Subject: Self-propelled pallet stretch wrapper

We build packing machines and sell them from a catalogue to warehouses and small factories. Many customers have loads too long, heavy or unsteady for a turntable. We need a battery-powered stretch wrapper that drives itself round a standing load, without rails or floor markings. We expect to sell 1,500 a year. It is a middle-priced product, so cost matters, but a breakdown costs our customers more.

It must wrap loads from 800 x 800 mm upwards and up to 2.1 m tall, with the lowest lap starting no more than 120 mm above the floor. Customers have 2 m of clear, dry, level concrete round the load and 3.1 m of headroom. Top speed is 80 m/min. Film comes in rolls 500 mm wide on a 76 mm core, up to 300 mm across and 20 kg. Stretch must be adjustable at the panel from 50 to 250%. Film can load a roller with 150 N, and anything touching the pallet load may be pushed with 300 N.

One charge must cover 40 loads of about two and a half minutes each. Charging is overnight from a 230 V socket.

People walk nearby. If the machine runs into someone at full speed, it must stop and press with no more than 500 N. The film unit must not fall if its lift fails, nor crush a foot.

Without film it should weigh under 450 kg. Truck forks of 100 x 40 mm must be able to lift it from the side and the rear, and one person must be able to push it away with a flat battery.

**Design reasoning**

**1. What the brief loads**

I size for about 430 kg with film. At 80 m/min (1.33 m/s) that is 0.5 x 430 x 1.33² = 380 J to stop. The other cases are 20 kg of film at full height, 150 N on a film roller, 300 N on whatever touches the load, and 250 N from an operator's hand on the tiller.

**2. Finding the way round a load**

Distance sensors with a steering motor would work, but they need software for every load shape. I choose a sprung feeler wheel that leans on the load and turns the front wheels directly, with no steering motor.

- The wheelbase is 620 mm and the lock 45 degrees, so the turning centre lies 620 mm beside the rear axle's middle. The bumper's outer corner sweeps about 1.4 m from it.
- The feeler arm is 31.75 mm square tube with a 3 mm wall. The worst place is its root at left lock with the wheel raised, where 300 N from the side gives 205 N m sideways and 58 N m vertically: 263,000 / 2,764 mm³ = 95 MPa in S235.
- The kingpin runs in two 6205 bearings. A 40 mm rubber buffer catches the arm at right lock if the tiller is let go.

**3. Driving one wheel, braking two**

Driving the outer rear wheel alone needs no differential. It also slows the machine's middle in bends: at full lock the sideways acceleration is 1.2 m/s². With the centre of mass estimated at 855 mm high, that shifts the load line about 105 mm, against about 260 mm from the middle to the tipping line.

- Rolling takes about 0.02 x 430 x 9.81 = 84 N. Film pulling straight back adds 150 N. The 400 W worm gearmotor gives 35 N m / 0.15 m = 233 N rated and 667 N peak. The sum just reaches the rated force, but film pulls mostly sideways.
- Under hard braking each rear wheel keeps an estimated 780 N of load, or 468 N of grip at a friction of 0.6. Together that is 936 N. A single braked wheel would grip less and pull the machine to its side, so the idle wheel has its own 80 N m brake.
- For pushing by hand, a lever lowers a small wheel that lifts the driven tyre 5 mm. The idle wheel's brake has a hand release.

**4. Meeting a person**

A hard bumper with switches would stop the drive but strike at full force. I use a solid foam hoop on a spring-steel band, carried on rubber mounts. The mounts trip two switches; the hoop gives the stopping stroke. I estimate 420 N at most and a 360 mm stop, with steel 380 mm behind the hoop's face.

Stop button, bumper switches and brake release lie in series. Opening any of them cuts the drives and drops the brakes. Only the tiller's back button, while held, bridges the bumper switches, so that the machine can back away.

**5. Raising the film 1,750 mm**

The film's edges run from 95 and 595 mm above the floor up to 1,845 and 2,345 mm.

- A self-locking screw with 5 mm lead would need 1,020 rpm for 85 mm/s. With a 17 mm root and 2.2 m between bearings it whirls near 430 rpm. A half-inch roller chain has no such limit.
- Carriage and film weigh about 90 kg, or 883 N. The lift gives 33 N m / 26.5 mm = 1,250 N.
- The mast is a 244 x 260 mm tube of 3 mm sheet with a rear slot. It encloses chain, slide and cables. Acetal rollers 280 mm apart in height guide the slide.
- If the chain goes slack, a sprung pawl swings into a ratchet strip with 35 mm pitch.
- A loose plate under the carriage rises up to 10 mm when it meets a foot, and its switches block the way down.

**6. Stretching by a number on the panel**

Two rollers geared together need only one motor, but their ratio changes with a spanner. I give each 80 mm roller its own 250 W gearmotor.

- The fast roller pays out 84 m/min. The slow one reaches 56 m/min, so 50% stretch is possible at full speed.
- Rated pulls are 6.7 / 0.04 = 167 N fast and 10 / 0.04 = 250 N slow.
- The 38 mm idler tubes see 150 x 650 / 4 = 24 N m, or 11 MPa.
- A load cell at one idler reads the film's pull.

**7. Power, cables and forks**

Rated currents of traction, lift and fast roller add up to 21 + 13 + 13 = 47 A. Forty loads of 2.5 minutes take 78 Ah. Two 12 V, 110 Ah lead-acid batteries hold more on paper, but give less at this current; their weight also sits low. The 12 A charger returns 78 Ah in about 6.5 hours, plus the final taper.

The carriage's lead hangs in a loop inside the mast. It has a plug at each end, so it can be changed as a wear part. Tiller and bumper leads pass the kingpin with slack.

Two side tunnels, 47 mm high and at least 135 mm wide, take forks. Two rear lanes 120 mm wide do the same with the carriage raised.

The centre of mass lies behind both side tunnels, so on forks in these alone the machine could tip off backwards. A loose fork pocket therefore comes with each machine, welded from stock S235 tube: 500 mm of 120 x 60 x 5 mm across the ends of two arms, 100 x 40 x 3 mm and 570 mm long. The arms slide into the rear lanes up to the divider between the tunnels, and the pocket then lies behind the rear wheels. One fork goes into it and the other into the front tunnel, 700 mm apart between centres.

- Even with the centre of mass right over the rear axle, the pocket takes 467 / 702 of 430 kg, or 2.8 kN. It acts 100 mm behind the deck's edge: 280,000 / 11,270 mm³ = 25 MPa, if one arm takes it all.
- The pocket weighs about 14 kg and doesn't travel with the machine. It fits only with the carriage raised by 300 mm or more, so the model leaves it out.

**8. Making 1,500 a year**

- **Chassis, yoke, slide and carriage:** laser-cut and folded S235, welded and painted. This volume doesn't pay for stamping dies.
- **Mast shells:** roll-formed, then joined by a welded front strip.
- **Tiller, feeler arm, hand loops and hood ribs:** bent tube.
- **Kingpin, housings, journals and posts:** turned. The kingpin is weldable S355.
- **Hood and fairing:** rotomoulded HDPE, as injection tools this large would cost too much. They need hollow double walls and generous edges.
- **Carriage cover, mast cap and panel pod:** moulded ABS, 3 mm walls with draft.
- **Film gears:** their centres are bored in one set-up, to hold them within 0.1 mm.
- **Bought:** gearmotors, brakes, wheels, bearings, chain, batteries, charger, controls, sensors and gas spring.

**9. Assembly and service**

1. Weld and paint the chassis; fit the fairing.
2. Fit traction unit, idle hub with brake, jack lever and rear wheels.
3. Fit kingpin bearings, yoke, spring, front wheels, feeler, tiller and bumper.
4. Lower the slide into the mast from its top; close it with the chain idler.
5. Slide the mast in from the rear, shim and bolt it. Fit the lift motor; pin the chain through the side window.
6. Build the carriage on the slide: base, rollers, head, motors, cover.
7. Fit control box, hood and batteries; connect the battery plug last.

The hood tips forward for access to the batteries. The mast's top plate comes off to lift the slide out.

**10. Check against the brief**

The model below still lacks the safety scanner, the roller guard, the softer steering buffer, the wider trip plate, the fork label and keyed plugs; all six hold up its release.

- **Load 800 x 800 mm, 2 m of floor:** not shown at corners. Along a face the turning centre lies 0.27 m off the load, so the 1.4 m sweep takes 1.67 m; the path round a corner has to be worked out and tested.
- **Load height 2.1 m:** met, film reaches 2,333 mm at the upper limit sensor. **Lowest lap:** not shown. The roll's edge is at 107 mm at the lower limit sensor and 95 mm on the buffer, but stretched film narrows; if it loses over 26 mm, roll and rollers must sit lower.
- **Headroom 3.1 m:** met, 2.8 m with the carriage up.
- **Speed 80 m/min:** met by gearing, 85 rpm on a 300 mm wheel; motor heating under steady film pull to be tested.
- **Film roll:** met; the spindle takes the 76 mm core, and 300 mm across clears its neighbours.
- **Stretch 50 to 250%:** speeds met; pull with real film to be tested.
- **150 N and 300 N loads:** met for a single push, 11 and 95 MPa against a yield of at least 235 MPa; the feeler arm's welded root still needs a fatigue sum.
- **40 loads a charge, overnight charging:** charging met by the sum. The 40 loads aren't shown: the batteries' capacity at 47 A, less ageing, must exceed 78 Ah, or they must be larger; to be tested.
- **500 N on a person:** missed. The bumper presses with an estimated 420 N, to be tested; only 20 mm of its stroke remains, and a slippery floor needs a lower speed. But the feeler wheel reaches out beside it and has no switch. A safety scanner must stop the machine before either reaches anyone; its field beside the load has to be worked out, and it adds cost.
- **No fall, no crushed foot:** provided for, except under the roll's rim; to be tested. First work out the pawl's load in a catch, and whether the lift stops in the 6 mm left after a trip switch opens, 0.07 s at 85 mm/s. A full roll overhangs the trip plate by about 70 mm, only 95 mm above the floor; the plate must reach under it.
- **Under 450 kg:** estimated 365 kg; a heavier tally gives about 410 kg. To be weighed.
- **Forks:** met for size, and by the sum for the pocket. From the rear, they go into the two lanes. From the side, one goes into the front tunnel and the other into the loose pocket behind the rear wheels, with the carriage raised; the centre of mass then lies between the forks. A label at the side tunnels must forbid lifting by these alone; it isn't in the model yet.
- **Pushing by hand:** about 84 N of rolling resistance on level floor, plus friction in the small wheel's plain bore; to be tested.
- **Cost:** not costed. **Breakdowns:** the life of chain, rollers and bearings is still to be calculated.

Three more faults stay open. The steering buffer's stiffness is assumed: an estimated 4.7 kN blow could put up to 12.7 kN on the lower kingpin bearing, above its static rating of about 7.8 kN, so this needs a trial. A softer, longer buffer must keep the blow below 4.7 x 7.8 / 12.7 = 2.9 kN, and needs more room beyond right lock, so that the wheels still turn the full 45 degrees. The film rollers stand open, so film is threaded with the stop button down. To keep hands out while they turn, they need a guard door whose switch cuts both film drives; it adds weight to the carriage, and the gaps that let the film in and out have to be worked out so that no hand reaches a roller. Some plugs, such as those of the two lift limits, are alike and rely on marked leads; they must be keyed.

design.py (build123d, millimetres) builds the pieces and their assembly, and ends with product, the parts list, where each made piece names the folder of its shop programs. Its other words: bodies: what moves as one, the first standing still; joins: how the copies of a body hold; joints: a tree, each at 0 in the pose drawn; stops: copies that meet at the end of a range; loops: pins that close a linkage; couples: gears, screws, belts and cables; followers: pushed along until they touch; rolls: how it runs on the floor; springs: their two ends; cables: drawn only; order: each copy with the way it comes from, and how far; show: about six seconds of the product at work; along: threaded on before the wire is fixed; carries: the load of its use; yearly: how many are made in a year; spec: the ratings, loads, sizes and flows of such a product; drives: what moves each axis; tools: tool points with their payload; unit: two parts of one bought reducer or screw. Part 1 of 6:

FILE: design.py
"""Self-propelled pallet stretch wrapper, twin-motor pre-stretch carriage.

The front is -y, the machine's left is +x, and the rear axle lies over the origin.
"""
import math
from bisect import bisect
from functools import cache
from itertools import accumulate

from build123d import *


# Stock
T1, T2, T3, T5, T6, T8, T10, T13 = 0.91, 1.52, 3.04, 4.76, 6.35, 7.94, 9.53, 12.7
ROD, BAR, AXLE_D = 12.7, 15.875, 25.4  # round bar
SQUARE, SQUARE_R, TUBE_WALL = 31.75, 5, 3  # square tube of the feeler arm and the cross member
RIB, RIB_R, RIB_WALL = 19.05, 3, 1.5  # square tube under the hood
ROD_THREAD, END_THREAD, JOURNAL_THREAD, SPINDLE_FOOT_THREAD = 15, 18, 12, 24  # depths of blind threads
SPINDLE_THREAD, WHEEL_THREAD = (20, 1.5, 29.3), (16, 2, 23.5)  # size, pitch, length
CLEAR = {3: 3.4, 4: 4.5, 5: 5.5, 6: 6.6, 8: 9, 10: 11, 12: 13.5}
SCREEN_PILOT = 3.1  # for a 3.9 screw that cuts its own thread
RIVET_D, RIVET_HEAD = 9, 11.5  # countersunk M6 rivet nuts in the rotomoulded pieces
SEAT_PRESS, JOURNAL_PRESS = 0.01, 0.006  # on the radius of a bearing's seat (N7) and journal (k5)
SLIP = 0.015  # on the radius of a pilot or a bearing's ring that slides home
BUSH_HOLE = 24  # for a cable bush
PIN_PLAY = 0.3  # a pin in a cut hole
POST_GROOVE, GROOVE_W = 39, 6  # from the root of a spring post to the groove for its hook
LINK_THREAD = (20, 1.5)  # of an M23 panel socket
ROTO_WALL, ROTO_EDGE, MOULD_WALL = 3, 3.5, 3

STEER_ANGLE, STEER_RIGHT, STEER_LEFT = -4, -45, 45
TILLER_DOWN, HOOD_OPEN, LIFT_TRAVEL = 56, 110, 1750

# Body plan: a round nose, long flank arcs and parallel sides
NOSE_Y, NOSE_R, FLANK_R, BODY_HALF = -460, 300, 1700, 335
FLANK_Y = NOSE_Y + math.sqrt((FLANK_R - NOSE_R) ** 2 - (FLANK_R - BODY_HALF) ** 2)
FLANK_ANGLE = math.acos((FLANK_R - BODY_HALF) / (FLANK_R - NOSE_R))

# Chassis
FLOOR_Z, DECK_Z, TUNNEL_Z, CHASSIS_REAR = 30, 300, 245, 135
FLOOR_TOP, DECK_UNDER, TUNNEL_UNDER = FLOOR_Z + T13, DECK_Z - T8, TUNNEL_Z - T6
TUNNEL_Y, DIVIDER_Y, DIVIDER_X = (-535, -200), (-400, -340), 315  # the two fork tunnels, from side to side, and the block between them
LANE_X = (135, 255)  # two clear lanes under the deck take forks from the rear, up to the divider
WALL_X, SKIRT_Y, BULKHEAD_Y, BAND_HALF_ANGLE = 290, -370, -295, 75
SKIRT_HOLES = [(-325, 62), (-285, 62)]
WALL_IN = WALL_X - T8
DECK_PORT, STEERING_PORT, RACK_PORT, DECK_PORT_D = (-75, -136), (-24, -552), (-18, 335), 56
SKID_Y, SKID_Z = 185, 12  # the heels that catch the machine if it rocks back
FAIRING_SCREWS = [(s * x, y) for s in (1, -1) for x, y in ((320, -175), (226, -635))]

# Wheels
WHEEL_R, WHEEL_X, WHEEL_W, HUB_LENGTH, ARCH_R = 150, 306, 55, 28, 158
FRONT_R, FRONT_X, FRONT_W = 90, 75, 50
PILOT_D, FLANGE_R, FLANGE_T, HOUSING_PCD = 66, 54, 12, 90
HOUSING_Z = (-6, 64)  # two 6205 bearings
BRAKE_D, BRAKE_PCD, BRAKE_LENGTH, BRAKE_HUB, BRAKE_SLEEVE = 165, 145, 58, 30, 53.5  # on the idle axle
AXLE_KEY, AXLE_KEY_FLOOR, AXLE_KEYWAY = (8, 7, 22), 8.5, 15.8  # DIN 6885
CATCH_R, CATCH_ANGLE, CATCH_PIN, CATCH_STROKE, CATCH_THREAD = 68, -22, 8, 8, (16, 1.5)  # the jack's index plunger, from its pivot
JACK_Y, JACK_Z, JACK_ARM, JACK_TILT, JACK_SWING, JACK_R = 100, 114, 80, 51, 58, 40  # stowed, its wheel is 24 mm off the floor

# Steering, in its own frame over the kingpin
KING_Y, YOKE_X, YOKE_TOP = -620, 38, 236
YOKE_PORT = (0, 42)
STOP_POST_Y, SPRING_Z, SPRING_POST, CORNER_SENSOR = -100, DECK_Z - POST_GROOVE, (-255, -572), (46, -558)
STEER_BUFFER, STEER_OVERRUN = (40, 40, 8), 6  # across, high, stud; degrees that it may give at right lock
PIVOT_Y, PIVOT_Z, TILLER_STOP_R, TILLER_STOP_ANGLE = -250, 105, 56, 55
SHOE_HALF, SHOE_FOOT, SHOE_TOP, SHOE_SCREWS = 44.5, 30, 190, (75, 120, 165)
SHOE_POST, YOKE_POST, TILLER_SPRING_X = (-38, 42), (-105, 150), YOKE_X - T8 + POST_GROOVE
TILLER_W, TILLER_T, TILLER_WALL, TILLER_CORNER = 63.5, 31.75, 2, 6
TILLER_Y, TILLER_FOOT, TILLER_STRAIGHT, TILLER_R, TILLER_BEND, TILLER_NECK = -50, 50, 300, 380, 52, 355
LOOP_D, LOOP_WALL, LOOP_R, LOOP_OUT, LOOP_SLANT, LOOP_DOWN = 19.05, 1.6, 50, 77, 85, 48
BUTTONS, BUTTON_PLATE_SCREWS, BUTTON_WAY = (45, 85), (20, 110), 20  # down from the tiller's end; hole in the tube
ARM_Z, ARM_R, ARM_Y = 208, 95, -20
ARM_RUN = [(150, 45), (105, -45), (135, 60), (185, 0)]  # straight length, then bend
ARM_SCREWS = [(-55, 210), (15, 210), (ARM_Y, 165)]
POST_D, POST_Z, POST_BACK, SLEEVE_LENGTH, POST_DROP = 22.225, (60, 440), 28, 48, 50
POST_BORE, SLEEVE_D, SLEEVE_WALL = 22.5, 34.925, 6.35
FEELER_R, FEELER_W, FEELER_HUB = 190, 88, 76

# Bumper, set to the left on the yoke so that it clears the load
BUMPER_SKEW, BUMPER_X, BUMPER_Y, BUMPER_W, BUMPER_Z = 12, 277, -715, 56, (30, 130)
BUMPER_R_RIGHT, BUMPER_R_LEFT, BUMPER_SPLIT, BUMPER_END, TAIL_ANGLE = 310, 180, -118, 30, 75
BAND_Z, FOAM_DENSITY = (39, 119), 0.15  # the steel band inside the hoop, and its foam in g/cm3
CROSS_Y, CROSS_Z, CLIP_X, CLIP_Z, CLIP_DROP = -150, 71, 90, 75, 11
HOOP_BOLTS, TAIL_BOLTS, BUMPER_HOLE = (-186, -150), (-92, -56), 9.6
MOUNT, MOUNTS_Y, MOUNT_Z, PEG_Y, PEG_PLAY, BUMPER_SWITCH_Y = (25, 25), (-182, -18), 100, -100, 5.5, (-70, -48)

# Hood, as it lies shut
HINGE_Y, HINGE_Z, FORK_X, HOOD_STOP_Y = -695, 438, 60, -645
HOOD_REAR, HOOD_CORNER, HOOD_SKIN, SLOT_HALF, SLOT_Y = 160, 45, 22, 150, -125
HOOD_EDGE = [(-800, 455), (-285, 460), (-26, 280), (60, 250), (220, 250)]  # lower edge, seen from the side
HOOD_ROOF = [(-760, 526), (-520, 592), (220, 592)]  # inner skin
HOOD_SPINE = [(-770, 562), (-680, 584), (-570, 616), (-440, 644), (-300, 650), (-125, 642), (170, 636)]  # y, height of the middle
SHOULDER_Y, SHOULDER_Z, SHOULDER_SLOPE, SHOULDER_X = -170, 690, 17, (135, 205)
HOOD_ROUND, HOOD_TAIL, HOOD_FLARE, HOOD_CREASE = 95, 215, 13, 38
PAD_X, PAD_SCREWS, PAD_T, POCKET_DRAFT = 243, (-105, 105), 13, 40
FRAME_SCREWS = [(s * 35, v) for s in (1, -1) for v in (110, 150, 190)]  # across, and up the roof's slope
FRAME_WEB, RIB_BEND, HOOD_BAR_Y, HOOD_BAR_HALF, HOOD_BAR_SCREWS = (95, 210), 60, -160, 205, (-190, -100, 100, 190)
LIP_SCREW_X, LIP_SCREW_Z = 112, 616
GAS_FOOT, GAS_TOP = (-360, 325), (-597, 458)
GAS_LENGTH, GAS_STROKE = 445, 180  # a stock 8/18 gas spring, between its eyes

# Batteries and electrics
BATTERY, BATTERY_X, BATTERY_Y = (175, 345, 255), 28, -190
HOLD_RODS, CLAMP_Y, CLAMP_PITCH, CLAMP_SLOT, STOP_X, STOP_PITCH = (-320, -240), -360, 120, 32, 130, 50
RACK_HALF, RACK_TOP = 215, 545
CHARGER, CHARGER_AT = (230, 62, 170), (75, 440)
CONTACTOR_AT, FUSE_AT, CONTROL_FUSE_AT = (-105, 450), (-168, 450), (-202, 450)
BOX_X, BOX_Y, BOX_HEIGHT = (-280, -185), (-115, 115), 200
CONNECTOR, CONNECTOR_LAP, CONNECTOR_POLE, CONNECTOR_AT = (47, 64, 21), 24, 10, (-232, -100)  # each half of the battery connector, on top of the box
BOARD, BOARD_HOLES, BOARD_R, BOARD_T, STANDOFF = (170, 110), (160, 100), 3, 2, 10
POWER_SOCKETS = {name: (-58 + 38 * k, 43) for k, name in enumerate(("link", "motor a", "motor b", "supply"))}
ROW_SOCKETS = {name: (65 - 14.5 * k, -46) for k, name in enumerate(("encoder b", "upper limit", "load cell", "brake a", "brake b", "lower limit", "beacon", "encoder a", "stop", "panel"))}
END_SOCKETS = {name: (77, 24 - 13 * k) for k, name in enumerate(("key", "coil", "corner", "tiller", "bumper"))}
SOCKETS = {**POWER_SOCKETS, **ROW_SOCKETS, **END_SOCKETS, "photocell": ROW_SOCKETS["upper limit"], "trip plate": ROW_SOCKETS["brake a"], "wheel brake": ROW_SOCKETS["load cell"]}
SUPPLY_POLES = 8  # either side of the supply's place
LINK_PEGS, LINK_FUSE = [(SOCKETS["link"][0] + s * 13.7, 40.5) for s in (1, -1)], (-68, 24)  # the link's socket and its fuse holder stand on pegs

# Mast
MAST_HALF, MAST_FRONT, MAST_REAR, MAST_TOP, MAST_R, MAST_GAP = 122, -95, 165, 2512, 16, 42
MAST_Y, MAST_IN, MAST_SHIM = (MAST_FRONT + MAST_REAR) / 2, MAST_HALF - T3, 2
MAST_SEAT, MAST_ROOF = MAST_HALF + MAST_SHIM, MAST_TOP + T8  # inner face of the posts, upper face of the top plate
CAP_Z = (2510, 2558)
UPPER_BOLTS, LOWER_BOLTS, MAST_HOLE = [(-55, 715), (-15, 715)], [(127, 80), (127, 120)], 13  # the holes take up the scatter of the welded chassis
TOP_LUG, TOP_LUG_Y, TOP_SCREW_PITCH = (18, 60), 10, 36
SCALE_W, SCALE_Z, SCALE_T = 50, (885, 2465), T1
CAP_SCREWS, BEACON_AT = [(-70, MAST_Y - 70), (70, MAST_Y - 70), (0, MAST_Y + 85)], (62, MAST_Y + 60)
POD_Z, POD_HALF, POD_DEPTH, POD_TOP, POD_WAIST, POD_TIP = 1420, 96, 58, 220, -105, -255
POD_SCREWS = [(s * 84, v) for s in (1, -1) for v in (125, -18)] + [(0, -192)]
POD_SEAT = 4  # under the screws, so that their tips stay out of the slide's way
SCREEN, SCREEN_V, SCREEN_SCREWS = (134, 202), 98, [(s * 76, v) for s in (1, -1) for v in (30, 180)]
POD_BUTTONS, POD_STOP, POD_SWITCH, POD_SWITCH_D = [(-50, -38), (0, -38), (50, -38)], (0, -95), (160, 28), 16.5

# Lift
CHAIN_PITCH, SPROCKET_TEETH = 12.7, 13  # ISO 606 08B-1
SPROCKET_R = CHAIN_PITCH / 2 / math.sin(math.pi / SPROCKET_TEETH)
DRIVE_Z, IDLER_Z = FLOOR_TOP + 55, 2441
LIFT_MOTOR_X, LIFT_FEET = 50, [(x, MAST_Y + y) for x in (28, 72) for y in (-62, 62)]
SLIDE_Z, CHEEK_X, SLIDE_WEB_Y, GUIDE_R, GUIDE_W = (310, 650), 72, 110, 25, 20
GUIDE_REACH, GUIDE_PLAY = MAST_REAR - MAST_Y - T3 - GUIDE_R, (0.1, 1.1)  # the carriage's weight lays the lower front and upper rear rollers on the walls; the others run free
GUIDES = [(MAST_Y + s * (GUIDE_REACH - play), z) for s in (-1, 1) for z, play in zip((340, 620), GUIDE_PLAY[::-s])]
ECCENTRIC_D, ECCENTRIC_THROW, ECCENTRIC_FLANGE = 20, 1.5, (30, 3)
GUIDE_PORT, GUIDE_PORT_D, POST_PORT_D = (GUIDES[1][0] + 3.4, GUIDES[1][1] + ECCENTRIC_THROW), 25, 30  # each front eccentric is run to this hole and set through it
WINDOW_Y, WINDOW_Z, WINDOW_R, CHEEK_WINDOW = (-35, 45), (392, 562), 10, (-28, 32)  # to the chain's ends and the arrester, with the slide on its buffer
SIDE_PADS, PAD_SHIM = [(130, 400), (130, 560)], 2
PAWL_Y, PAWL_Z, PAWL_REACH, PAWL_REST = -45, 480, 55, 75.5
PAWL_HOOK, CHEEK_POST = (POST_GROOVE - CHEEK_X - T6, 10), (10, 375)
HOOK_HOLE, HOOK_WEB = 7, 5  # the arrester spring's hook goes round the web between two holes
LADDER_Z, LADDER_PITCH, LADDER_TEETH, LADDER_WEB, LADDER_DEPTH = 419, 35, 52, 6, 13
SHELF_Y, BUFFER_H, LIMIT_LEAD = (-60, 30), 20, 12  # a limit sensor sees the slide so far before its buffer
SHELF_SCREWS = (-40, 10)
DUCT, DUCT_WALL, DUCT_R, DUCT_LENGTH, DUCT_Y, PANEL_DUCT_Y = (15.875, 25.4), 1.5, 3, 890, 48, 80
DUCTS = [(1, PANEL_DUCT_Y, 330), (-1, DUCT_Y, 500), (-1, DUCT_Y, 1550)]  # side, y, lower end
TROUGH_Y, TROUGH_Z, TROUGH_DEPTH, TROUGH_LIP = (-33, 107), (390, 1355), 19, 12
LOOP_TAB, TAB_SCREWS = (-100, -17, 1470), (3, 22)  # the socket that the carriage's lead hangs from
LEAD_D, LEAD_CLAMP, LEAD_CLAMP_PITCH, LEAD_CLAMP_AT = 9, (30, 37, 13.5), 20, (-40, 85)  # half a DIN 3015 clamp, on top of the slide
CARRIAGE_SOCKET, LINK_NECK, LINK_PLUG = (20, 672), 11, (11, 71)  # the sockets' thread behind their seat; a plug's ends in front of it

# Film carriage
BACK_Y, BASE_Z, HEAD_Z, MOTOR_PLATE_Z = 192, 45, 720, 778
BASE_TOP, HEAD_TOP = BASE_Z + T8, HEAD_Z + T8
CARRIAGE_SCREWS = [(x, z) for x in (-40, 40) for z in (350, 610)]
ROLLERS = [(-85, 275), (-175, 345)]  # slow, fast
IDLERS = [(-30, 420), (-238, 268), (-240, 425)]  # entry, sensing, exit
SPINDLE, ROLL_Z, FILM_W, FILM_MARGIN = (170, 335), 95, 500, 10  # the rubber reaches so far past both edges of the film
RUBBER_Z = (ROLL_Z - FILM_MARGIN, ROLL_Z + FILM_W + FILM_MARGIN)
ROLLER_D, ROLLER_TUBE, ROLLER_Z, CUP_PCD = 80, 69.85, (RUBBER_Z[0] - 2, RUBBER_Z[1] + 2), 61
ROLLER_SEAT, ROLLER_SPIGOTS = 30, (16, 28)  # depth of the bores in the tube; lower and upper journal in them
IDLER_D, IDLER_WALL, IDLER_ROD, IDLER_BEARING = 38.1, 2.4, 19.05, (15, 35, 11)  # 6202
MODULE, GEAR_TEETH, PINION_TEETH, GEAR_Z, GEAR_W, GEAR_HUB = 2, 45, 20, 736, 16, 10
GEAR_BORE, GEAR_HUB_D, GEAR_KEYWAY, BACKLASH = 16, 40, (5, 10.3), 0.2  # DIN 6885
PINION_BORE, PINION_W, PINION_HUB_D, PINION_KEYWAY, PINION_SCREW_Z = 12, 18, 30, (4, 7.8), 24  # DIN 6885
MOTOR_ANGLES, MOTOR_PCD = (80, 252), 60
GEAR_CENTRES = MODULE * (GEAR_TEETH + PINION_TEETH) / 2
MOTORS = [(x + GEAR_CENTRES * math.cos(math.radians(a)), y + GEAR_CENTRES * math.sin(math.radians(a))) for (x, y), a in zip(ROLLERS, MOTOR_ANGLES)]
PILLARS, COVER_POSTS = [(-35, 238), (-145, 248), (-35, 378), (-235, 378)], [(-112, 262), (-160, 378)]
GEAR_PILOT, SPIGOT_D, SPIGOTS = 40, 10, (7, 2.5)  # of cups and motors; the spigots under and over a pillar
HEAD_SCREWS = [(x, 222) for x in (-215, -170, -70)]
LOAD_CELL_SCREWS = [(IDLERS[1][0], IDLERS[1][1] + d) for d in (-27, 27)]
FILM_BOARD_AT, FILM_BOARD_Y = (-137, 855), 398
COVER_X, COVER_Y, COVER_Z, COVER_DRAFT, COVER_WALL = (-292, 16), (184, 482), (716, 1045), 6, 3
PHOTOCELL = [(226, 640), (226, 665)]
CARRIAGE_RIGHT, BACK_RETURN = -275, 45
TRIP_STROKE, TRIP_HANGERS, TRIP_SWITCHES = 10, [(-250, 220), (-195, 432), (120, 222), (200, 392)], [(-258, 345), (60, 320)]
TRIP_TOP = BASE_Z - 6 - TRIP_STROKE  # it rises to the heads of the M6 screws under the base plate

X, Y, Z = Vector(1, 0, 0), Vector(0, 1, 0), Vector(0, 0, 1)
AXES = {"x": X, "y": Y, "z": Z}
ADD, CUT, COMMON = Mode.ADD, Mode.SUBTRACT, Mode.INTERSECT


# Sketches and features that many pieces share

def polar(r, angle, centre=(0, 0)):
    return centre[0] + r * math.cos(math.radians(angle)), centre[1] + r * math.sin(math.radians(angle))


def circle_of(count, diameter, start=0, centre=(0, 0)):
    return [polar(diameter / 2, start + k * 360 / count, centre) for k in range(count)]


def corners_of(size, centre=(0, 0)):
    return [(centre[0] + a * size[0] / 2, centre[1] + b * size[1] / 2) for a in (-1, 1) for b in (-1, 1)]


def both_sides(half):
    """A right half, from the bottom up, and its mirror image."""
    return [*half, *((-p[0], *p[1:]) for p in reversed(half) if p[0])]


def trail(points, closed=False):
    """Lines through (u, v) or (u, v, corner radius)."""
    spots, runs = [Vector(p[0], p[1]) for p in points], []
    for k, p in enumerate(points):
        if len(p) < 3 or not p[2]:
            runs.append((spots[k], None, spots[k]))
            continue
        a, b = (spots[k - 1] - spots[k]).normalized(), (spots[(k + 1) % len(spots)] - spots[k]).normalized()
        half = math.acos(a.dot(b)) / 2
        start, end = spots[k] + a * p[2] / math.tan(half), spots[k] + b * p[2] / math.tan(half)
        runs.append((start, Edge.make_three_point_arc(start, spots[k] + (a + b).normalized() * p[2] * (1 / math.sin(half) - 1), end), end))
    edges = []
    for k, (_, arc, end) in enumerate(runs):
        following = runs[(k + 1) % len(runs)][0]
        edges += [arc] if arc else []
        edges += [Edge.make_line(end, following)] if (closed or k + 1 < len(runs)) and (following - end).length > 1e-6 else []
    return Wire(edges)


def outline(points):
    return Face(trail(points, closed=True))


def rect(u0, u1, v0, v1, r=0):
    return outline([(u0, v0, r), (u1, v0, r), (u1, v1, r), (u0, v1, r)])


def disc(d, centre=(0, 0)):
    return Face(Wire.make_circle(d / 2, Plane((*centre, 0))))


def hexagon(across_flats):
    return outline(circle_of(6, across_flats / math.cos(math.pi / 6)))


def arc_slot(centre, r, start, end, width, round_ends=True):
    """A slot along an arc, between two angles."""
    w, edges = width / 2, []
    for radius, a, b, way in ((r + w, start, end, 90), (r - w, end, start, -90)):
        edges.append(Edge.make_three_point_arc(*(polar(radius, t, centre) for t in (a, (a + b) / 2, b))))
        here, across = polar(radius, b, centre), polar(2 * r - radius, b, centre)
        edges.append(Edge.make_three_point_arc(here, polar(w, b + way, polar(r, b, centre)), across) if round_ends else Edge.make_line(here, across))
    return Face(Wire(edges))


def folded(points, t, r):
    """Section of bent sheet: the metal lies to the left of the points, and r is the inside radius."""
    spots = [Vector(*p) for p in points]
    ways = [(b - a).normalized() for a, b in zip(spots, spots[1:])]
    near, far = [], []
    for p, a, b in zip(spots, [ways[0], *ways], [*ways, ways[-1]]):
        q, turn = p + Z.cross(a + b) * t / (1 + a.dot(b)), a.cross(b).Z
        radii = (0, 0) if abs(turn) < 1e-9 else (r + t, r) if turn > 0 else (r, r + t)
        near.append((p.X, p.Y, radii[0]))
        far.append((q.X, q.Y, radii[1]))
    return outline(near + far[::-1])


def tube_section(w, h, wall, r):
    return Face(rect(-w / 2, w / 2, -h / 2, h / 2, r).outer_wire(), [rect(wall - w / 2, w / 2 - wall, wall - h / 2, h / 2 - wall, r - wall).outer_wire()])


def ring(d, bore):
    return Face(disc(d).outer_wire(), [disc(bore).outer_wire()])


def plane(axis, level):
    """The sketch plane square to an axis: (y, z) on x, (x, z) on y, (x, y) on z."""
    return {"x": Plane.YZ.offset(level), "y": Plane.XZ.offset(-level), "z": Plane.XY.offset(level)}[axis]


def pad(sketch, axis, start, end, mode=ADD):
    """Extrudes one sketch, or several, between two levels of an axis."""
    faces = sketch if isinstance(sketch, list) else [sketch]
    return extrude([plane(axis, start) * face for face in faces], amount=end - start, dir=AXES[axis], mode=mode)


def holes(d, points, axis="z", start=-3000, end=3000):
    return pad([disc(d, p) for p in points], axis, start, end, CUT)


def turned(profile, place=Location(), mode=ADD):
    """Revolves (radius, height) about the z axis of a place."""
    return revolve(place * (Plane.XZ * outline(profile)), Axis(place.position, Plane(place).z_dir), mode=mode)


def tap_hole(d, depth, place):
    """A blind thread, going in along the place's -z, with its drilled core and point."""
    pitch = {5: 0.8, 6: 1, 8: 1.25, 10: 1.5}[d]
    r, deep = (d - pitch) / 2, depth + 4 * pitch
    return turned([(0, 0), (d / 2, 0), (d / 2, -depth), (r, -depth), (r, -deep), (0, -deep - 0.6 * r)], place, CUT)


def at(point, way=Z):
    """A place whose z axis points along way."""
    way = Vector(way)
    return Plane(origin=Vector(point), x_dir=Y if abs(way.X) > 0.9 else X - way * way.X, z_dir=way).location


def spot(place, *point):
    return (place * Pos(*point)).position


def heading(place, way=Z):
    return spot(place, *way) - place.position


def bent_path(start, ahead, toward, run):
    """The centre line of a bent tube: (straight length, bend angle, radius) in one plane."""
    here, edges, axis = Vector(start), [], Axis((0, 0, 0), ahead.cross(toward))
    for length, angle, r in run:
        edges.append(Edge.make_line(here, here + ahead * length))
        here += ahead * length
        if angle:
            centre = here + ahead.rotate(axis, math.copysign(90, angle)) * r
            middle, end = (centre + (here - centre).rotate(axis, angle * f) for f in (0.5, 1))
            edges.append(Edge.make_three_point_arc(here, middle, end))
            here, ahead = end, ahead.rotate(axis, angle)
    return Wire(edges)


def body_plan(grow, rear, r=0):
    """The plan of the body, grown outward; it ends at y = rear with corners of radius r."""
    half, turn = BODY_HALF + grow, math.degrees(FLANK_ANGLE)
    nose = polar(NOSE_R + grow, -turn, (0, NOSE_Y))
    flank = [polar(FLANK_R + grow, -turn * f, (BODY_HALF - FLANK_R, FLANK_Y)) for f in (1, 0.5, 0)]
    back = trail([flank[2], (half, rear, r), (-half, rear, r), (-half, FLANK_Y)])
    return Face(Wire([Edge.make_three_point_arc((-nose[0], nose[1]), (0, NOSE_Y - NOSE_R - grow), nose), Edge.make_three_point_arc(*flank),
                      *back.edges(), Edge.make_three_point_arc(*((-x, y) for x, y in flank[::-1]))]))


# Where the moving groups stand
STEERING = Pos(0, KING_Y, 0) * Rot(0, 0, STEER_ANGLE)
BUMPER = STEERING * Rot(0, 0, BUMPER_SKEW)
TILLER = STEERING * Pos(0, PIVOT_Y, PIVOT_Z) * Rot(TILLER_DOWN, 0, 0)
HOOD = Pos(0, HINGE_Y, HINGE_Z) * Rot(HOOD_OPEN, 0, 0) * Pos(0, -HINGE_Y, -HINGE_Z)
POD = Plane(origin=(MAST_HALF, MAST_Y, POD_Z), x_dir=Y, z_dir=X).location
TILLER_PATH = [(TILLER_STRAIGHT, TILLER_BEND, TILLER_R), (TILLER_NECK, 0, 0)]
TILLER_END = Pos(bent_path((0, TILLER_Y, TILLER_FOOT), Z, Y, TILLER_PATH) @ 1) * Rot(-TILLER_BEND, 0, 0)
ARM_PATH = [(length, angle, ARM_R) for length, angle in ARM_RUN]
ARM_LINE = bent_path((-YOKE_X - T8, ARM_Y, ARM_Z), -X, -Y, ARM_PATH)
POST_AT = ARM_LINE @ 1 - ARM_LINE % 1 * POST_BACK
FEELER = STEERING * Pos(POST_AT.X, POST_AT.Y, 0)
ARM_KNEE = spot(Pos(0, KING_Y, 0) * Rot(0, 0, STEER_RIGHT), *bent_path(ARM_LINE @ 0, -X, -Y, ARM_PATH[:1]) @ 1)  # at right lock, the arm's second straight runs from here along -x
STEER_BUFFER_AT = ARM_KNEE + Vector(-ARM_RUN[1][0] / 2, SQUARE / 2 + STEER_BUFFER[1], 0)
ROOF_SLOPE = math.degrees(math.atan2(HOOD_ROOF[1][1] - HOOD_ROOF[0][1], HOOD_ROOF[1][0] - HOOD_ROOF[0][0]))
ROOF = Pos(0, *HOOD_ROOF[0]) * Rot(ROOF_SLOPE, 0, 0)
PAD_SEATS = [Pos(s * PAD_X, SHOULDER_Y, SHOULDER_Z - 3) * Rot(SHOULDER_SLOPE, 0, 0) for s in (1, -1)]


# Hood, fairing and the bumper's tail: rotomoulded, so each is a closed skin round a hollow

def spine_height(y):
    """A smooth curve through HOOD_SPINE."""
    def line(v):
        k = min(max(bisect([p[0] for p in HOOD_SPINE], v), 1), len(HOOD_SPINE) - 1)
        (y0, z0), (y1, z1) = HOOD_SPINE[k - 1:k + 1]
        return z0 + (z1 - z0) * (v - y0) / (y1 - y0)
    return sum(line(y + d) for d in range(-60, 61, 10)) / 13


def hood_section(y, count=26):
    """Half of the hood's outer section at y, from the skirt up over the shoulder to the middle."""
    ease = lambda u: (u := min(max(u, 0), 1)) * u * (3 - 2 * u)
    dome = lambda u: (1 - (1 - min(max(u, 0), 1)) ** 2.4) ** (1 / 2.4)
    on_nose = lambda x: y < NOSE_Y - x * math.tan(FLANK_ANGLE)
    inside = lambda x: (NOSE_R - math.hypot(x, y - NOSE_Y) if on_nose(x) else FLANK_R - math.hypot(x - BODY_HALF + FLANK_R, min(y - FLANK_Y, 0)))
    half = math.sqrt(NOSE_R ** 2 - (y - NOSE_Y) ** 2) if y < NOSE_Y - NOSE_R * math.sin(FLANK_ANGLE) else BODY_HALF - FLANK_R + math.sqrt(FLANK_R ** 2 - min(y - FLANK_Y, 0) ** 2)
    corner = HOOD_CORNER - math.sqrt(HOOD_CORNER ** 2 - max(y - HOOD_REAR + HOOD_CORNER - 0.5, 0) ** 2)
    aft = ease((y - HOOD_EDGE[1][0] + 60) / 480)
    belt, spine, tail = 445 + 30 * aft, spine_height(y), dome((HOOD_REAR + 2 - y) / HOOD_TAIL)
    shoulder = SHOULDER_Z + (y - SHOULDER_Y) * math.tan(math.radians(SHOULDER_SLOPE))
    fine = []
    for k in range(241):
        x = half * (1 - (k / 240) ** 3)
        middle = spine - 30 * (x / NOSE_R) ** 2
        rise = 10 * math.log(1 + math.exp((shoulder - middle) / 10))
        top = middle + rise * ease((x - SHOULDER_X[0]) / (SHOULDER_X[1] - SHOULDER_X[0]))
        fine.append(Vector(x - corner * (x / half) ** 4, y, belt + (top - belt) * dome(inside(x) / HOOD_ROUND) * tail))
    run = [0, *accumulate((b - a).length for a, b in zip(fine, fine[1:]))]
    spots = [(min(bisect(run, s := run[-1] * k / count) - 1, 239), s) for k in range(count + 1)]
    over = [fine[i] + (fine[i + 1] - fine[i]) * ((s - run[i]) / (run[i + 1] - run[i])) for i, s in spots]
    step = min(run[-1] / count, 14)
    drops = [belt - 230, 160, 110, 75, 3.6 * step + 2, 2.2 * step, step]
    return [Vector(half - corner + 0.02 * d + HOOD_FLARE * aft * ease(d / HOOD_CREASE), y, belt - d) for d in drops] + over


def hood_skin(inset=0):
    """The hood's outer body, lofted through its sections, or the same body a wall further in."""
    nose = [NOSE_Y - NOSE_R * math.cos(math.radians(a)) for a in range(5, 90, 7)]
    tail = [HOOD_REAR - d for d in (60, 42, 28, 17, 9, 3.5, 0)]
    stations = [*nose, *range(-425, 81, 36), *tail]
    wires = []
    for y in stations:
        row = hood_section(y)
        if inset:
            ahead = hood_section(y - 0.02)
            beside = [row[0], *row, Vector(-row[-2].X, y, row[-2].Z)]
            normals = [((p - q) * 50).cross(b - a).normalized() for p, q, a, b in zip(row, ahead, beside, beside[2:])]
            row = [Vector((p - n * inset).X, (p - n * inset).Y, (p - n * inset).Z if k else p.Z) for k, (p, n) in enumerate(zip(row, normals))]
            if y in (stations[0], stations[-1]):
                row = [Vector(p.X, y + math.copysign(inset, -y), p.Z) for p in row]
        points = row + [Vector(-p.X, p.Y, p.Z) for p in row[-2::-1]]
        wires.append(Wire([Edge.make_spline(points, parameters=list(range(len(points)))), Edge.make_line(points[-1], points[0])]))
    return Solid.make_loft(wires)


def shifted(points, by):
    """A line of points moved square to itself, to its left."""
    spots = [Vector(*p) for p in points]
    ways = [(b - a).normalized() for a, b in zip(spots, spots[1:])]
    moved = [p + Z.cross(a + b) * by / (1 + a.dot(b)) for p, a, b in zip(spots, [ways[0], *ways], [*ways, ways[-1]])]
    return [(p.X, p.Y) for p in moved]


def under_hood(grow=0):
    """All that lies below the hood's lower edge, its wheel arches, and the notch for the forks at the rear."""
    edge, lane = shifted(HOOD_EDGE, grow), LANE_X[1] + 10
    with BuildPart() as under:
        pad(outline([*edge, (edge[-1][0], 200), (edge[0][0], 200)]), "x", -420, 420)
        pad(disc(2 * (ARCH_R + grow), (0, WHEEL_R)), "x", -420, 420)
        pad(outline(shifted([(-lane - 20, 240), (-lane, DECK_Z), (lane, DECK_Z), (lane + 20, 240)], grow)), "y", CHASSIS_REAR - 30, 220)
    return under.part


def hood_room(grow=0):
    """The room under the inner skin."""
    roof, chamfer_z = shifted(HOOD_ROOF, grow), 492 + grow * 0.4
    with BuildPart() as room:
        rings = [(HOOD_SKIN - 5, 200, 40), (HOOD_SKIN, chamfer_z, 35), (HOOD_SKIN + 96, chamfer_z + 115, 12)]
        loft([Pos(0, 0, z) * body_plan(grow - inset, HOOD_REAR + grow - inset, r + grow) for inset, z, r in rings], ruled=True)
        pad(outline([*roof, (roof[-1][0], 800), (roof[0][0], 800)]), "x", -420, 420, CUT)
    return room.part


def pocket(seat, centre, half_width, half_length, corner, floor, grow):
    """A dished pocket under a pad."""
    g = grow * math.tan(math.radians(90 - POCKET_DRAFT) / 2)
    with BuildPart() as plug:
        extrude(seat * Pos(*centre, floor - grow) * rect(-half_width - g, half_width + g, -half_length - g, half_length + g, corner + g), amount=18 - floor + grow, taper=-POCKET_DRAFT)
    return plug.part


def rim_edges(solid):
    """The edges at which the surface turns by over 60 degrees, and the corners of the wheel arches."""
    normals = {}
    for face in solid.faces():
        for edge in face.edges():
            normals.setdefault(edge, []).append(face.normal_at(edge @ 0.5))
    return [edge for edge, pair in normals.items() if pair[0].get_angle(pair[-1]) > (45 if edge.center().Z < DECK_Z + 10 else 60)]


@cache
def hood_body(inset=0):
    """The hood filled solid, with the slot for the mast, the flat seats of the pads and the finger scoops under them."""
    pockets = [pocket(seat, (side * x, y), *size, inset) for side, seat in zip((1, -1), PAD_SEATS) for x, y, *size in ((44, 0, 70, 129, 18, 0), (85, 10, 50, 68, 16, -26))]
    room, under = hood_room(inset), under_hood(inset)
    with BuildPart() as body:
        add(hood_skin(inset))
        loft([Pos(0, 0, z) * rect(-SLOT_HALF - g - inset, SLOT_HALF + g + inset, SLOT_Y - inset, 260, 14 + inset) for z, g in ((200, -6), (800, 4))], ruled=True, mode=CUT)
        for cutter in (room, under):
            add(cutter, mode=CUT)
        chamfer(rim_edges(body.part), ROTO_EDGE - inset * 2 / 3)
        for plug in pockets:
            add(plug, mode=CUT)
    return body.part


PAD_NUTS = [seat * Pos(0, v, 0) for seat in PAD_SEATS for v in PAD_SCREWS]
FRAME_NUTS = [ROOF * at((*p, 0), -Z) for p in FRAME_SCREWS]
LIP_NUTS = [at((s * LIP_SCREW_X, SLOT_Y, LIP_SCREW_Z), Y) for s in (1, -1)]
BAR_NUTS = [at((x, HOOD_BAR_Y, HOOD_ROOF[1][1]), -Z) for x in HOOD_BAR_SCREWS]
HOOD_NUTS, FAIRING_NUTS = PAD_NUTS + FRAME_NUTS + LIP_NUTS + BAR_NUTS, [at((*p, DECK_Z), -Z) for p in FAIRING_SCREWS]


def rivet_holes(places):
    r, sunk = RIVET_D / 2, (RIVET_HEAD - RIVET_D) / 2
    with BuildPart() as hole:
        turned([(0, 0.5), (r + sunk + 0.5, 0.5), (r, -sunk), (r, -2 * ROTO_WALL), (0, -2 * ROTO_WALL)])
    return [place * hole.part for place in places]


def make_hood():
    with BuildPart() as hood:
        add(hood_body())
        add(hood_body(ROTO_WALL), mode=CUT)
        add(rivet_holes(HOOD_NUTS), mode=CUT)
    return hood.part


def pad_body(side, inset=0):
    """The hand grip on a shoulder; z = 0 is its seat."""
    shape = [(0, 124, 0), (-22, 124, 16), (-22, -124, 16), (22, -124, 22), (64, -25, 150), (64, 124, 22), (0, 124, 0)]
    plan = [(side * x, y, r - inset) for (x, y), (*_, r) in zip(shifted([p[:2] for p in shape], inset), shape)][1:-1]
    with BuildPart() as body:
        extrude(outline(plan[::side]), amount=PAD_T - inset, taper=3)
        fillet(body.edges().group_by(Axis.Z)[-1], 6 - inset)
    return body.part


def make_pad(side=1):
    with BuildPart() as grip:
        add(pad_body(side))
        add(pad_body(side, MOULD_WALL), mode=CUT)
        for v in PAD_SCREWS:
            turned([(0, 0), (7.3, 0), (7.5, PAD_T - 1), (0, PAD_T - 1)], Pos(0, v, 0))
            turned([(0, -1), (5.1, -1), (4.9, PAD_T + 1), (0, PAD_T + 1)], Pos(0, v, 0), CUT)
    return grip.part


FAIRING_OUT, FAIRING_IN, FAIRING_BELT, FAIRING_TOP, FAIRING_LIP = 16, -27, 378, 452, 350
FAIRING_EDGE = [(-820, FAIRING_TOP - 1), (-283, FAIRING_TOP + 3), (-40, 285)]  # upper edge, seen from the side
SCOOP_ANGLE, SCOOP_RAMP = 38, 80


def fairing_scoop(grow=0):
    """Two ramps and a floor, where the open hood dips into the nose."""
    floor = shifted([(-400, FAIRING_LIP), (-SCOOP_RAMP, FAIRING_LIP), (SCOOP_RAMP + 30, FAIRING_TOP + 20)], -grow)
    with BuildPart() as ramp:
        pad(outline([*floor, (floor[-1][0], 520), (-400, 520)]), "y", -450, 150)
    left = Pos(0, NOSE_Y, 0) * Rot(0, 0, SCOOP_ANGLE) * ramp.part
    return left & left.mirror(Plane.YZ)


def fairing_body(inset=0):
    """A horseshoe on the deck: upright below, a sloping facet above."""
    top, scoop = shifted(FAIRING_EDGE, -inset), fairing_scoop(inset)
    with BuildPart() as body:
        rings = [(FAIRING_OUT - 1.5, DECK_Z + inset), (FAIRING_OUT, FAIRING_BELT - inset * 0.1), (-4, FAIRING_TOP + 10)]
        loft([Pos(0, 0, z) * body_plan(grow - inset, -20) for grow, z in rings], ruled=True)
        rings = [(FAIRING_IN + 2, DECK_Z - 5), (FAIRING_IN, FAIRING_BELT), (FAIRING_IN + 2, FAIRING_TOP + 20)]
        loft([Pos(0, 0, z) * body_plan(grow + inset, 0) for grow, z in rings], ruled=True, mode=CUT)
        pad(outline([*top, (20, top[-1][1]), (20, 500), (top[0][0], 500)]), "x", -420, 420, CUT)
        pad(rect(-420, 420, -92 - inset, 50), "z", 250, 500, CUT)
        add(scoop, mode=CUT)
    return body.part


def make_fairing():
    with BuildPart() as fairing:
        add(fairing_body())
        add(fairing_body(ROTO_WALL), mode=CUT)
        add(rivet_holes(FAIRING_NUTS), mode=CUT)
    return fairing.part


def bumper_body(path, inset=0, banded=False):
    """A rounded beam along a path in plan; its sides lean in from the parting line, but for the seat of a band."""
    w, (low, high) = BUMPER_W / 2 - inset, BUMPER_Z
    corners = both_sides([(w - 1, low + inset, 8 - inset), (w, (low + high) / 2), (w - 1, high - inset, 11 - inset)])
    if banded:
        corners[:3] = [(w, low, 8), (w, high, 11)]
    with BuildPart() as body:
        sweep(Plane(origin=path @ 0, x_dir=Z.cross(path % 0), z_dir=path % 0) * outline(corners), path)
    return body.part


def hoop_line(inward):
    """A line round the hoop, so far inside the middle of the bumper."""
    x, y = BUMPER_X - inward, BUMPER_Y + inward
    return [(-x, BUMPER_END), (-x, y, BUMPER_R_RIGHT - inward), (x, y, BUMPER_R_LEFT - inward), (x, BUMPER_SPLIT - 4)]


def tail_body(inset=0):
    angle = TAIL_ANGLE - math.degrees(inset / BUMPER_X)
    return bumper_body(bent_path((BUMPER_X, BUMPER_SPLIT + 4 + inset, 0), Y, -X, [(-BUMPER_SPLIT - 4 - inset, angle, BUMPER_X)]), inset)


def make_bumper_hoop(drilled=True):
    """Solid, self-skinning polyurethane foam, with a modulus of about 0.4 MPa; it is glued on the band."""
    with BuildPart() as hoop:
        add(bumper_body(trail(hoop_line(-T1)), banded=True))
        if drilled:
            holes(BUMPER_HOLE, [(y, CROSS_Z) for y in HOOP_BOLTS], "x")
    return hoop.part


def make_bumper_band():
    """It carries the foam, and springs the hoop back after a stop. The sleeves clamp it to the carriers."""
    with BuildPart() as band:
        pad(outline(hoop_line(BUMPER_W / 2 - T1) + hoop_line(BUMPER_W / 2)[::-1]), "z", *BAND_Z)
        holes(CLEAR[6], [(y, CROSS_Z) for y in HOOP_BOLTS], "x")
    return band.part


def make_bumper_tail():
    with BuildPart() as tail:
        add(tail_body())
        add(tail_body(ROTO_WALL), mode=CUT)
        holes(BUMPER_HOLE, [(y, CROSS_Z) for y in TAIL_BOLTS], "x")
    return tail.part


# Single-skin covers

def cover_body(inset=0):
    """The carriage cover's outside, or the room in it."""
    with BuildPart() as body:
        base = rect(COVER_X[0] + inset, COVER_X[1] - inset, COVER_Y[0] + inset, COVER_Y[1] - inset, 72 - inset)
        extrude(Pos(0, 0, COVER_Z[0]) * base, amount=COVER_Z[1] - COVER_Z[0] - inset, taper=COVER_DRAFT)
        fillet(body.edges().group_by(Axis.Z)[-1], 30 - inset)
    return body.part


def make_carriage_cover():
    with BuildPart() as cover:
        add(cover_body())
        add(cover_body(COVER_WALL), mode=CUT)
        holes(CLEAR[6], COVER_POSTS)
    return cover.part


def cap_body(inset=0):
    g = 4 - inset
    with BuildPart() as body:
        extrude(Pos(0, 0, CAP_Z[0]) * rect(-MAST_HALF - g, MAST_HALF + g, MAST_FRONT - g, MAST_REAR + g, MAST_R + T3 + g), amount=CAP_Z[1] - CAP_Z[0] - inset, taper=2)
        fillet(body.edges().group_by(Axis.Z)[-1], 18 - inset)
    return body.part


def well(centre, d, floor, top, wall):
    """A drafted well for a screw, grown by wall."""
    r = d / 2 + wall
    with BuildPart() as plug:
        turned([(0, floor - wall), (r, floor - wall), (r + (top - floor) * 0.02, top), (0, top)], Pos(*centre, 0))
    return plug.part


def cap_well(centre, wall=0):
    return well(centre, 13, MAST_ROOF + MOULD_WALL, CAP_Z[1] + 1 - wall * 2 / 3, wall)


def pod_well(centre, wall=0):
    """Those at the sides are open scallops."""
    (u, v), r, floor, top = centre, 5.5 + wall, POD_SEAT * (1 - wall / MOULD_WALL), POD_DEPTH + 1 - wall * 2 / 3
    if not u:
        return well(centre, 11, floor + wall, top, wall)
    with BuildPart() as scallop:
        extrude(Pos(u * 1.2, v, floor) * rect(-0.2 * abs(u) - r, 0.2 * abs(u) + r, -r, r, r - 0.5), amount=top - floor, taper=-1.2)
    return scallop.part


def make_mast_cap():
    with BuildPart() as cap:
        add(cap_body())
        add(cap_body(MOULD_WALL), mode=CUT)
        add([cap_well(p, MOULD_WALL) for p in CAP_SCREWS])
        add([cap_well(p) for p in CAP_SCREWS], mode=CUT)
        holes(CLEAR[5], CAP_SCREWS)
        holes(20.5, [BEACON_AT])
        pad(rect(-38, 38, MAST_Y - 46, MAST_Y - 34, 3), "z", CAP_Z[1] - 10, CAP_Z[1] + 1, CUT)
    return cap.part


def pod_body(inset=0):
    """The shield-shaped pod; z = 0 lies on the mast."""
    shape = shifted([(0, POD_TOP), (-POD_HALF, POD_TOP), (-POD_HALF, POD_WAIST), (0, POD_TIP), (POD_HALF, POD_WAIST), (POD_HALF, POD_TOP), (0, POD_TOP)], inset)
    with BuildPart() as body:
        extrude(outline([(*p, r - inset) for p, r in zip(shape[1:], (14, 120, 42, 120, 14))]), amount=POD_DEPTH - inset, taper=2)
        fillet(body.edges().group_by(Axis.Z)[-1], 8 - inset)
    return body.part


POD_SWITCH_AT = at((-POD_HALF + POD_SWITCH[1] * math.tan(math.radians(2)), *POD_SWITCH), (-math.cos(math.radians(2)), 0, math.sin(math.radians(2))))

def make_pod(drilled=True):
    with BuildPart() as pod:
        add(pod_body())
        add(pod_body(MOULD_WALL), mode=CUT)
        add([pod_well(p, MOULD_WALL) for p in POD_SCREWS])
        add(pod_body(), mode=COMMON)
        add([pod_well(p) for p in POD_SCREWS], mode=CUT)
        for p in SCREEN_SCREWS:
            turned([(0, POD_DEPTH - 13), (4.1, POD_DEPTH - 13), (4.3, POD_DEPTH - 1), (0, POD_DEPTH - 1)], Pos(*p, 0))
        holes(SCREEN_PILOT, SCREEN_SCREWS, "z", POD_DEPTH - 14, POD_DEPTH - 2.2)
        holes(CLEAR[4], POD_SCREWS)
        holes(22.4, [*POD_BUTTONS, POD_STOP])  # IEC 60947-5-1 D22
        pad(rect(-SCREEN[0] / 2 - 0.5, SCREEN[0] / 2 + 0.5, SCREEN_V - SCREEN[1] / 2 - 0.5, SCREEN_V + SCREEN[1] / 2 + 0.5, 4), "z", POD_DEPTH - 6, POD_DEPTH + 1, CUT)
        if drilled:
            extrude(POD_SWITCH_AT * disc(POD_SWITCH_D), amount=6, both=True, mode=CUT)
    return pod.part


# Chassis: one weldment of laser-cut plate

def make_floor_plate():
    side = BODY_HALF - T5
    half = [(0, BULKHEAD_Y - 8), (128, BULKHEAD_Y - 8, 10), (205, SKIRT_Y + T5), (side, SKIRT_Y + T5, 8), (side, -195), (WALL_X + 8, -195, 7),
            (WALL_X + 8, CHASSIS_REAR, 7), (140, CHASSIS_REAR, 7), (140, MAST_REAR + 3, 7), (0, MAST_REAR + 3)]
    with BuildPart() as plate:
        pad(outline(both_sides(half)), "z", FLOOR_Z, FLOOR_TOP)
        pad(outline([(216, 200), (216, 46, 7), (261, 46, 2), (261, JACK_STOP_Y), (WALL_IN, JACK_STOP_Y), (WALL_IN, 200)]), "z", 0, 100, CUT)  # way for the jack wheel
        holes(CLEAR[6], LIFT_FEET)
    return plate.part


CATCH = polar(CATCH_R, CATCH_ANGLE, (JACK_Y, JACK_Z))
BRAKE_STAYS, BRAKE_SCREWS = circle_of(3, BRAKE_PCD, 60), circle_of(3, BRAKE_PCD)


def make_wheel_wall():
    """Carries gearbox and jack on the left, and the idle wheel's bearings and brake on the right. The shafts slide out through its slot; its heel is the skid behind the wheel."""
    heel = [(CHASSIS_REAR + 0.5, FLOOR_TOP), (CHASSIS_REAR + 0.5, SKID_Z, 6), (SKID_Y, SKID_Z, 6), (SKID_Y, CATCH[1] + 20, 18), (CHASSIS_REAR, CATCH[1] + 20)]
    with BuildPart() as wall:
        pad(outline([(-260, FLOOR_TOP), *heel, (CHASSIS_REAR, DECK_UNDER), (TUNNEL_Y[1], DECK_UNDER), (TUNNEL_Y[1], TUNNEL_UNDER), (-260, TUNNEL_UNDER)]), "x", 0, T8)
        holes(PILOT_D + 0.3, [(0, WHEEL_R)], "x")
        pad(rect(0, 200, WHEEL_R - 17, WHEEL_R + 17), "x", 0, T8, CUT)
        holes(CLEAR[8], [(y, WHEEL_R + z) for y, z in circle_of(4, HOUSING_PCD, 45) + BRAKE_STAYS], "x")
        holes(CLEAR[10], [(JACK_Y, JACK_Z)], "x")
        holes(CATCH_THREAD[0], [CATCH], "x")
    return wall.part


def make_skirt(side=1):
    with BuildPart() as skirt:
        pad(folded([(205, SKIRT_Y), (BODY_HALF, SKIRT_Y), (BODY_HALF, -85)], T5, 6), "z", FLOOR_Z, DECK_UNDER)
        pad([rect(-400, TUNNEL_Y[1], TUNNEL_UNDER, 400), disc(2 * ARCH_R, (0, WHEEL_R))], "x", 0, 400, CUT)
        pad(rect(-130, 0, 0, 100), "x", 0, 400, CUT)
        holes(8, SKIRT_HOLES, "x")
        if side < 0:
            mirror(about=Plane.YZ, mode=Mode.REPLACE)
    return skirt.part


def make_bulkhead():
    with BuildPart() as wall:
        pad(folded([(-205, SKIRT_Y + T5 + 8), (-126, BULKHEAD_Y), (126, BULKHEAD_Y), (205, SKIRT_Y + T5 + 8)], T5, 6), "z", FLOOR_TOP, TUNNEL_UNDER)
    return wall.part


def make_tunnel_floor():
    with BuildPart() as plate:
        pad(body_plan(0, 0), "z", TUNNEL_UNDER, TUNNEL_Z)
        pad(outline(both_sides([(0, -495), (190, -495, 20), (240, TUNNEL_Y[0]), (400, TUNNEL_Y[0]), (400, TUNNEL_Y[1]), (0, TUNNEL_Y[1])])), "z", 0, 400, COMMON)
    return plate.part


def make_buffer_lug():
    """It hangs under the tunnel floor, with the buffer that catches the feeler arm when the tiller is let go."""
    with BuildPart() as lug:
        pad(outline(both_sides([(22, ARM_Z - 22, 8), (40, TUNNEL_UNDER)])), "y", 0, T10)
        holes(STEER_BUFFER[2], [(0, ARM_Z)], "y")
    return lug.part


def make_tunnel_divider():
    """Its ends are folded back between the tunnels' mouths."""
    front, rear = DIVIDER_Y
    with BuildPart() as bar:
        pad(folded([(-DIVIDER_X, rear), (-DIVIDER_X, front), (DIVIDER_X, front), (DIVIDER_X, rear)], T5, 6), "z", TUNNEL_Z, DECK_UNDER)
    return bar.part


def make_tunnel_front():
    """Keeps the forks off the corner sensor and the steering's cables."""
    with BuildPart() as wall:
        pad(rect(-283, 283, TUNNEL_UNDER, DECK_UNDER), "y", TUNNEL_Y[0] - T5, TUNNEL_Y[0])
    return wall.part


def make_tunnel_back():
    """Keeps the forks off the loom, between the rear lanes."""
    with BuildPart() as wall:
        pad(rect(-LANE_X[0], LANE_X[0], TUNNEL_UNDER, DECK_UNDER), "y", TUNNEL_Y[1], TUNNEL_Y[1] + T5)
    return wall.part


def make_nose_band():
    with BuildPart() as band:
        pad(arc_slot((0, NOSE_Y), NOSE_R - T5 / 2, -90 - BAND_HALF_ANGLE, -90 + BAND_HALF_ANGLE, T5, round_ends=False), "z", TUNNEL_UNDER, DECK_UNDER)
    return band.part


CLAMP_X, STOP_Y = BATTERY_X + BATTERY[0], BATTERY_Y - BATTERY[1]
CLAMP_SCREWS = [(s * x, y) for s in (1, -1) for d in (-0.5, 0.5) for x, y in ((CLAMP_X + CLAMP_SLOT, CLAMP_Y + d * CLAMP_PITCH), (STOP_X + d * STOP_PITCH, STOP_Y - CLAMP_SLOT))]
BOX_SCREWS = [(BOX_X[0] + 28, y) for y in (-80, 80)]


def make_deck():
    with BuildPart() as deck:
        pad(body_plan(4, CHASSIS_REAR), "z", DECK_UNDER, DECK_Z)
        pad([rect(-MAST_SEAT, MAST_SEAT, MAST_FRONT - 2, 200, 4), rect(WALL_X, 400, -88, 200, 6), rect(-400, -WALL_X, -88, 200, 6)], "z", 0, 400, CUT)
        pad(rect(255, 400, JACK_REST_Y, 200, 3), "z", 0, 400, CUT)
        holes(PILOT_D + 0.3, [(0, KING_Y)])
        holes(CLEAR[8], circle_of(4, HOUSING_PCD, 45, (0, KING_Y)))
        pad(arc_slot((0, KING_Y), -STOP_POST_Y, STEER_RIGHT - STEER_OVERRUN - 89.4, STEER_LEFT - 90.6, AXLE_D + 2.2), "z", 0, 400, CUT)  # its left end is a steering stop; the right one backs up the buffer
        holes(12, [CORNER_SENSOR])
        holes(ROD + PIN_PLAY, [SPRING_POST])
        holes(8, [*CLAMP_SCREWS, *((0, y) for y in HOLD_RODS)])
        holes(6, BOX_SCREWS)
        holes(7, FAIRING_SCREWS)
        holes(DECK_PORT_D, [DECK_PORT])
        holes(BUSH_HOLE, [STEERING_PORT])
    return deck.part


WINDOW_SCREWS = [(sum(WINDOW_Y) / 2, z) for z in (WINDOW_Z[0] - 10, WINDOW_Z[1] + 10)]


def make_mast_post():
    """It frames the mast's service window."""
    shoulder = WINDOW_Z[1] + 28
    with BuildPart() as post:
        pad(outline([(MAST_FRONT + 5, DECK_Z), (120, DECK_Z), (120, 340, 30), (70, shoulder, 24), (10, shoulder, 20), (10, 742, 20), (-80, 742, 20), (MAST_FRONT + 5, 640, 60)]), "x", 0, T8)
        holes(MAST_HOLE, UPPER_BOLTS, "x")
        pad(rect(*WINDOW_Y, *WINDOW_Z, WINDOW_R), "x", 0, T8, CUT)
        holes(5, WINDOW_SCREWS, "x")
        holes(POST_PORT_D, [GUIDE_PORT], "x")
    return post.part


def make_window_cover():
    with BuildPart() as cover:
        pad(rect(WINDOW_Y[0] - 8, WINDOW_Y[1] + 8, WINDOW_Z[0] - 18, WINDOW_Z[1] + 18, WINDOW_R), "x", 0, T2)
        holes(CLEAR[5], WINDOW_SCREWS, "x")
    return cover.part


def make_foot_lug():
    with BuildPart() as lug:
        pad(outline([(80, FLOOR_TOP), (155, FLOOR_TOP), (155, 140, 14), (104, 140, 14)]), "x", 0, T8)
        holes(MAST_HOLE, LOWER_BOLTS, "x")
    return lug.part


RACK_Y = BATTERY_Y + T5
CHARGER_SCREWS = corners_of((CHARGER[0] + 16, 120), CHARGER_AT)
CONTACTOR_SCREWS = [(CONTACTOR_AT[0], CONTACTOR_AT[1] + d) for d in (-50, 50)]
FUSE_SCREWS = [(x, z + d) for x, z in (FUSE_AT, CONTROL_FUSE_AT) for d in (-50, 50)]


def make_rack():
    """The wall behind the batteries, which carries charger, contactor and fuses."""
    with BuildPart() as rack:
        pad(outline(both_sides([(RACK_HALF, DECK_Z), (RACK_HALF, RACK_TOP, 20)])), "y", BATTERY_Y, RACK_Y)
        holes(5, [*CHARGER_SCREWS, *CONTACTOR_SCREWS, *FUSE_SCREWS], "y")
        holes(BUSH_HOLE, [RACK_PORT], "y")
    return rack.part
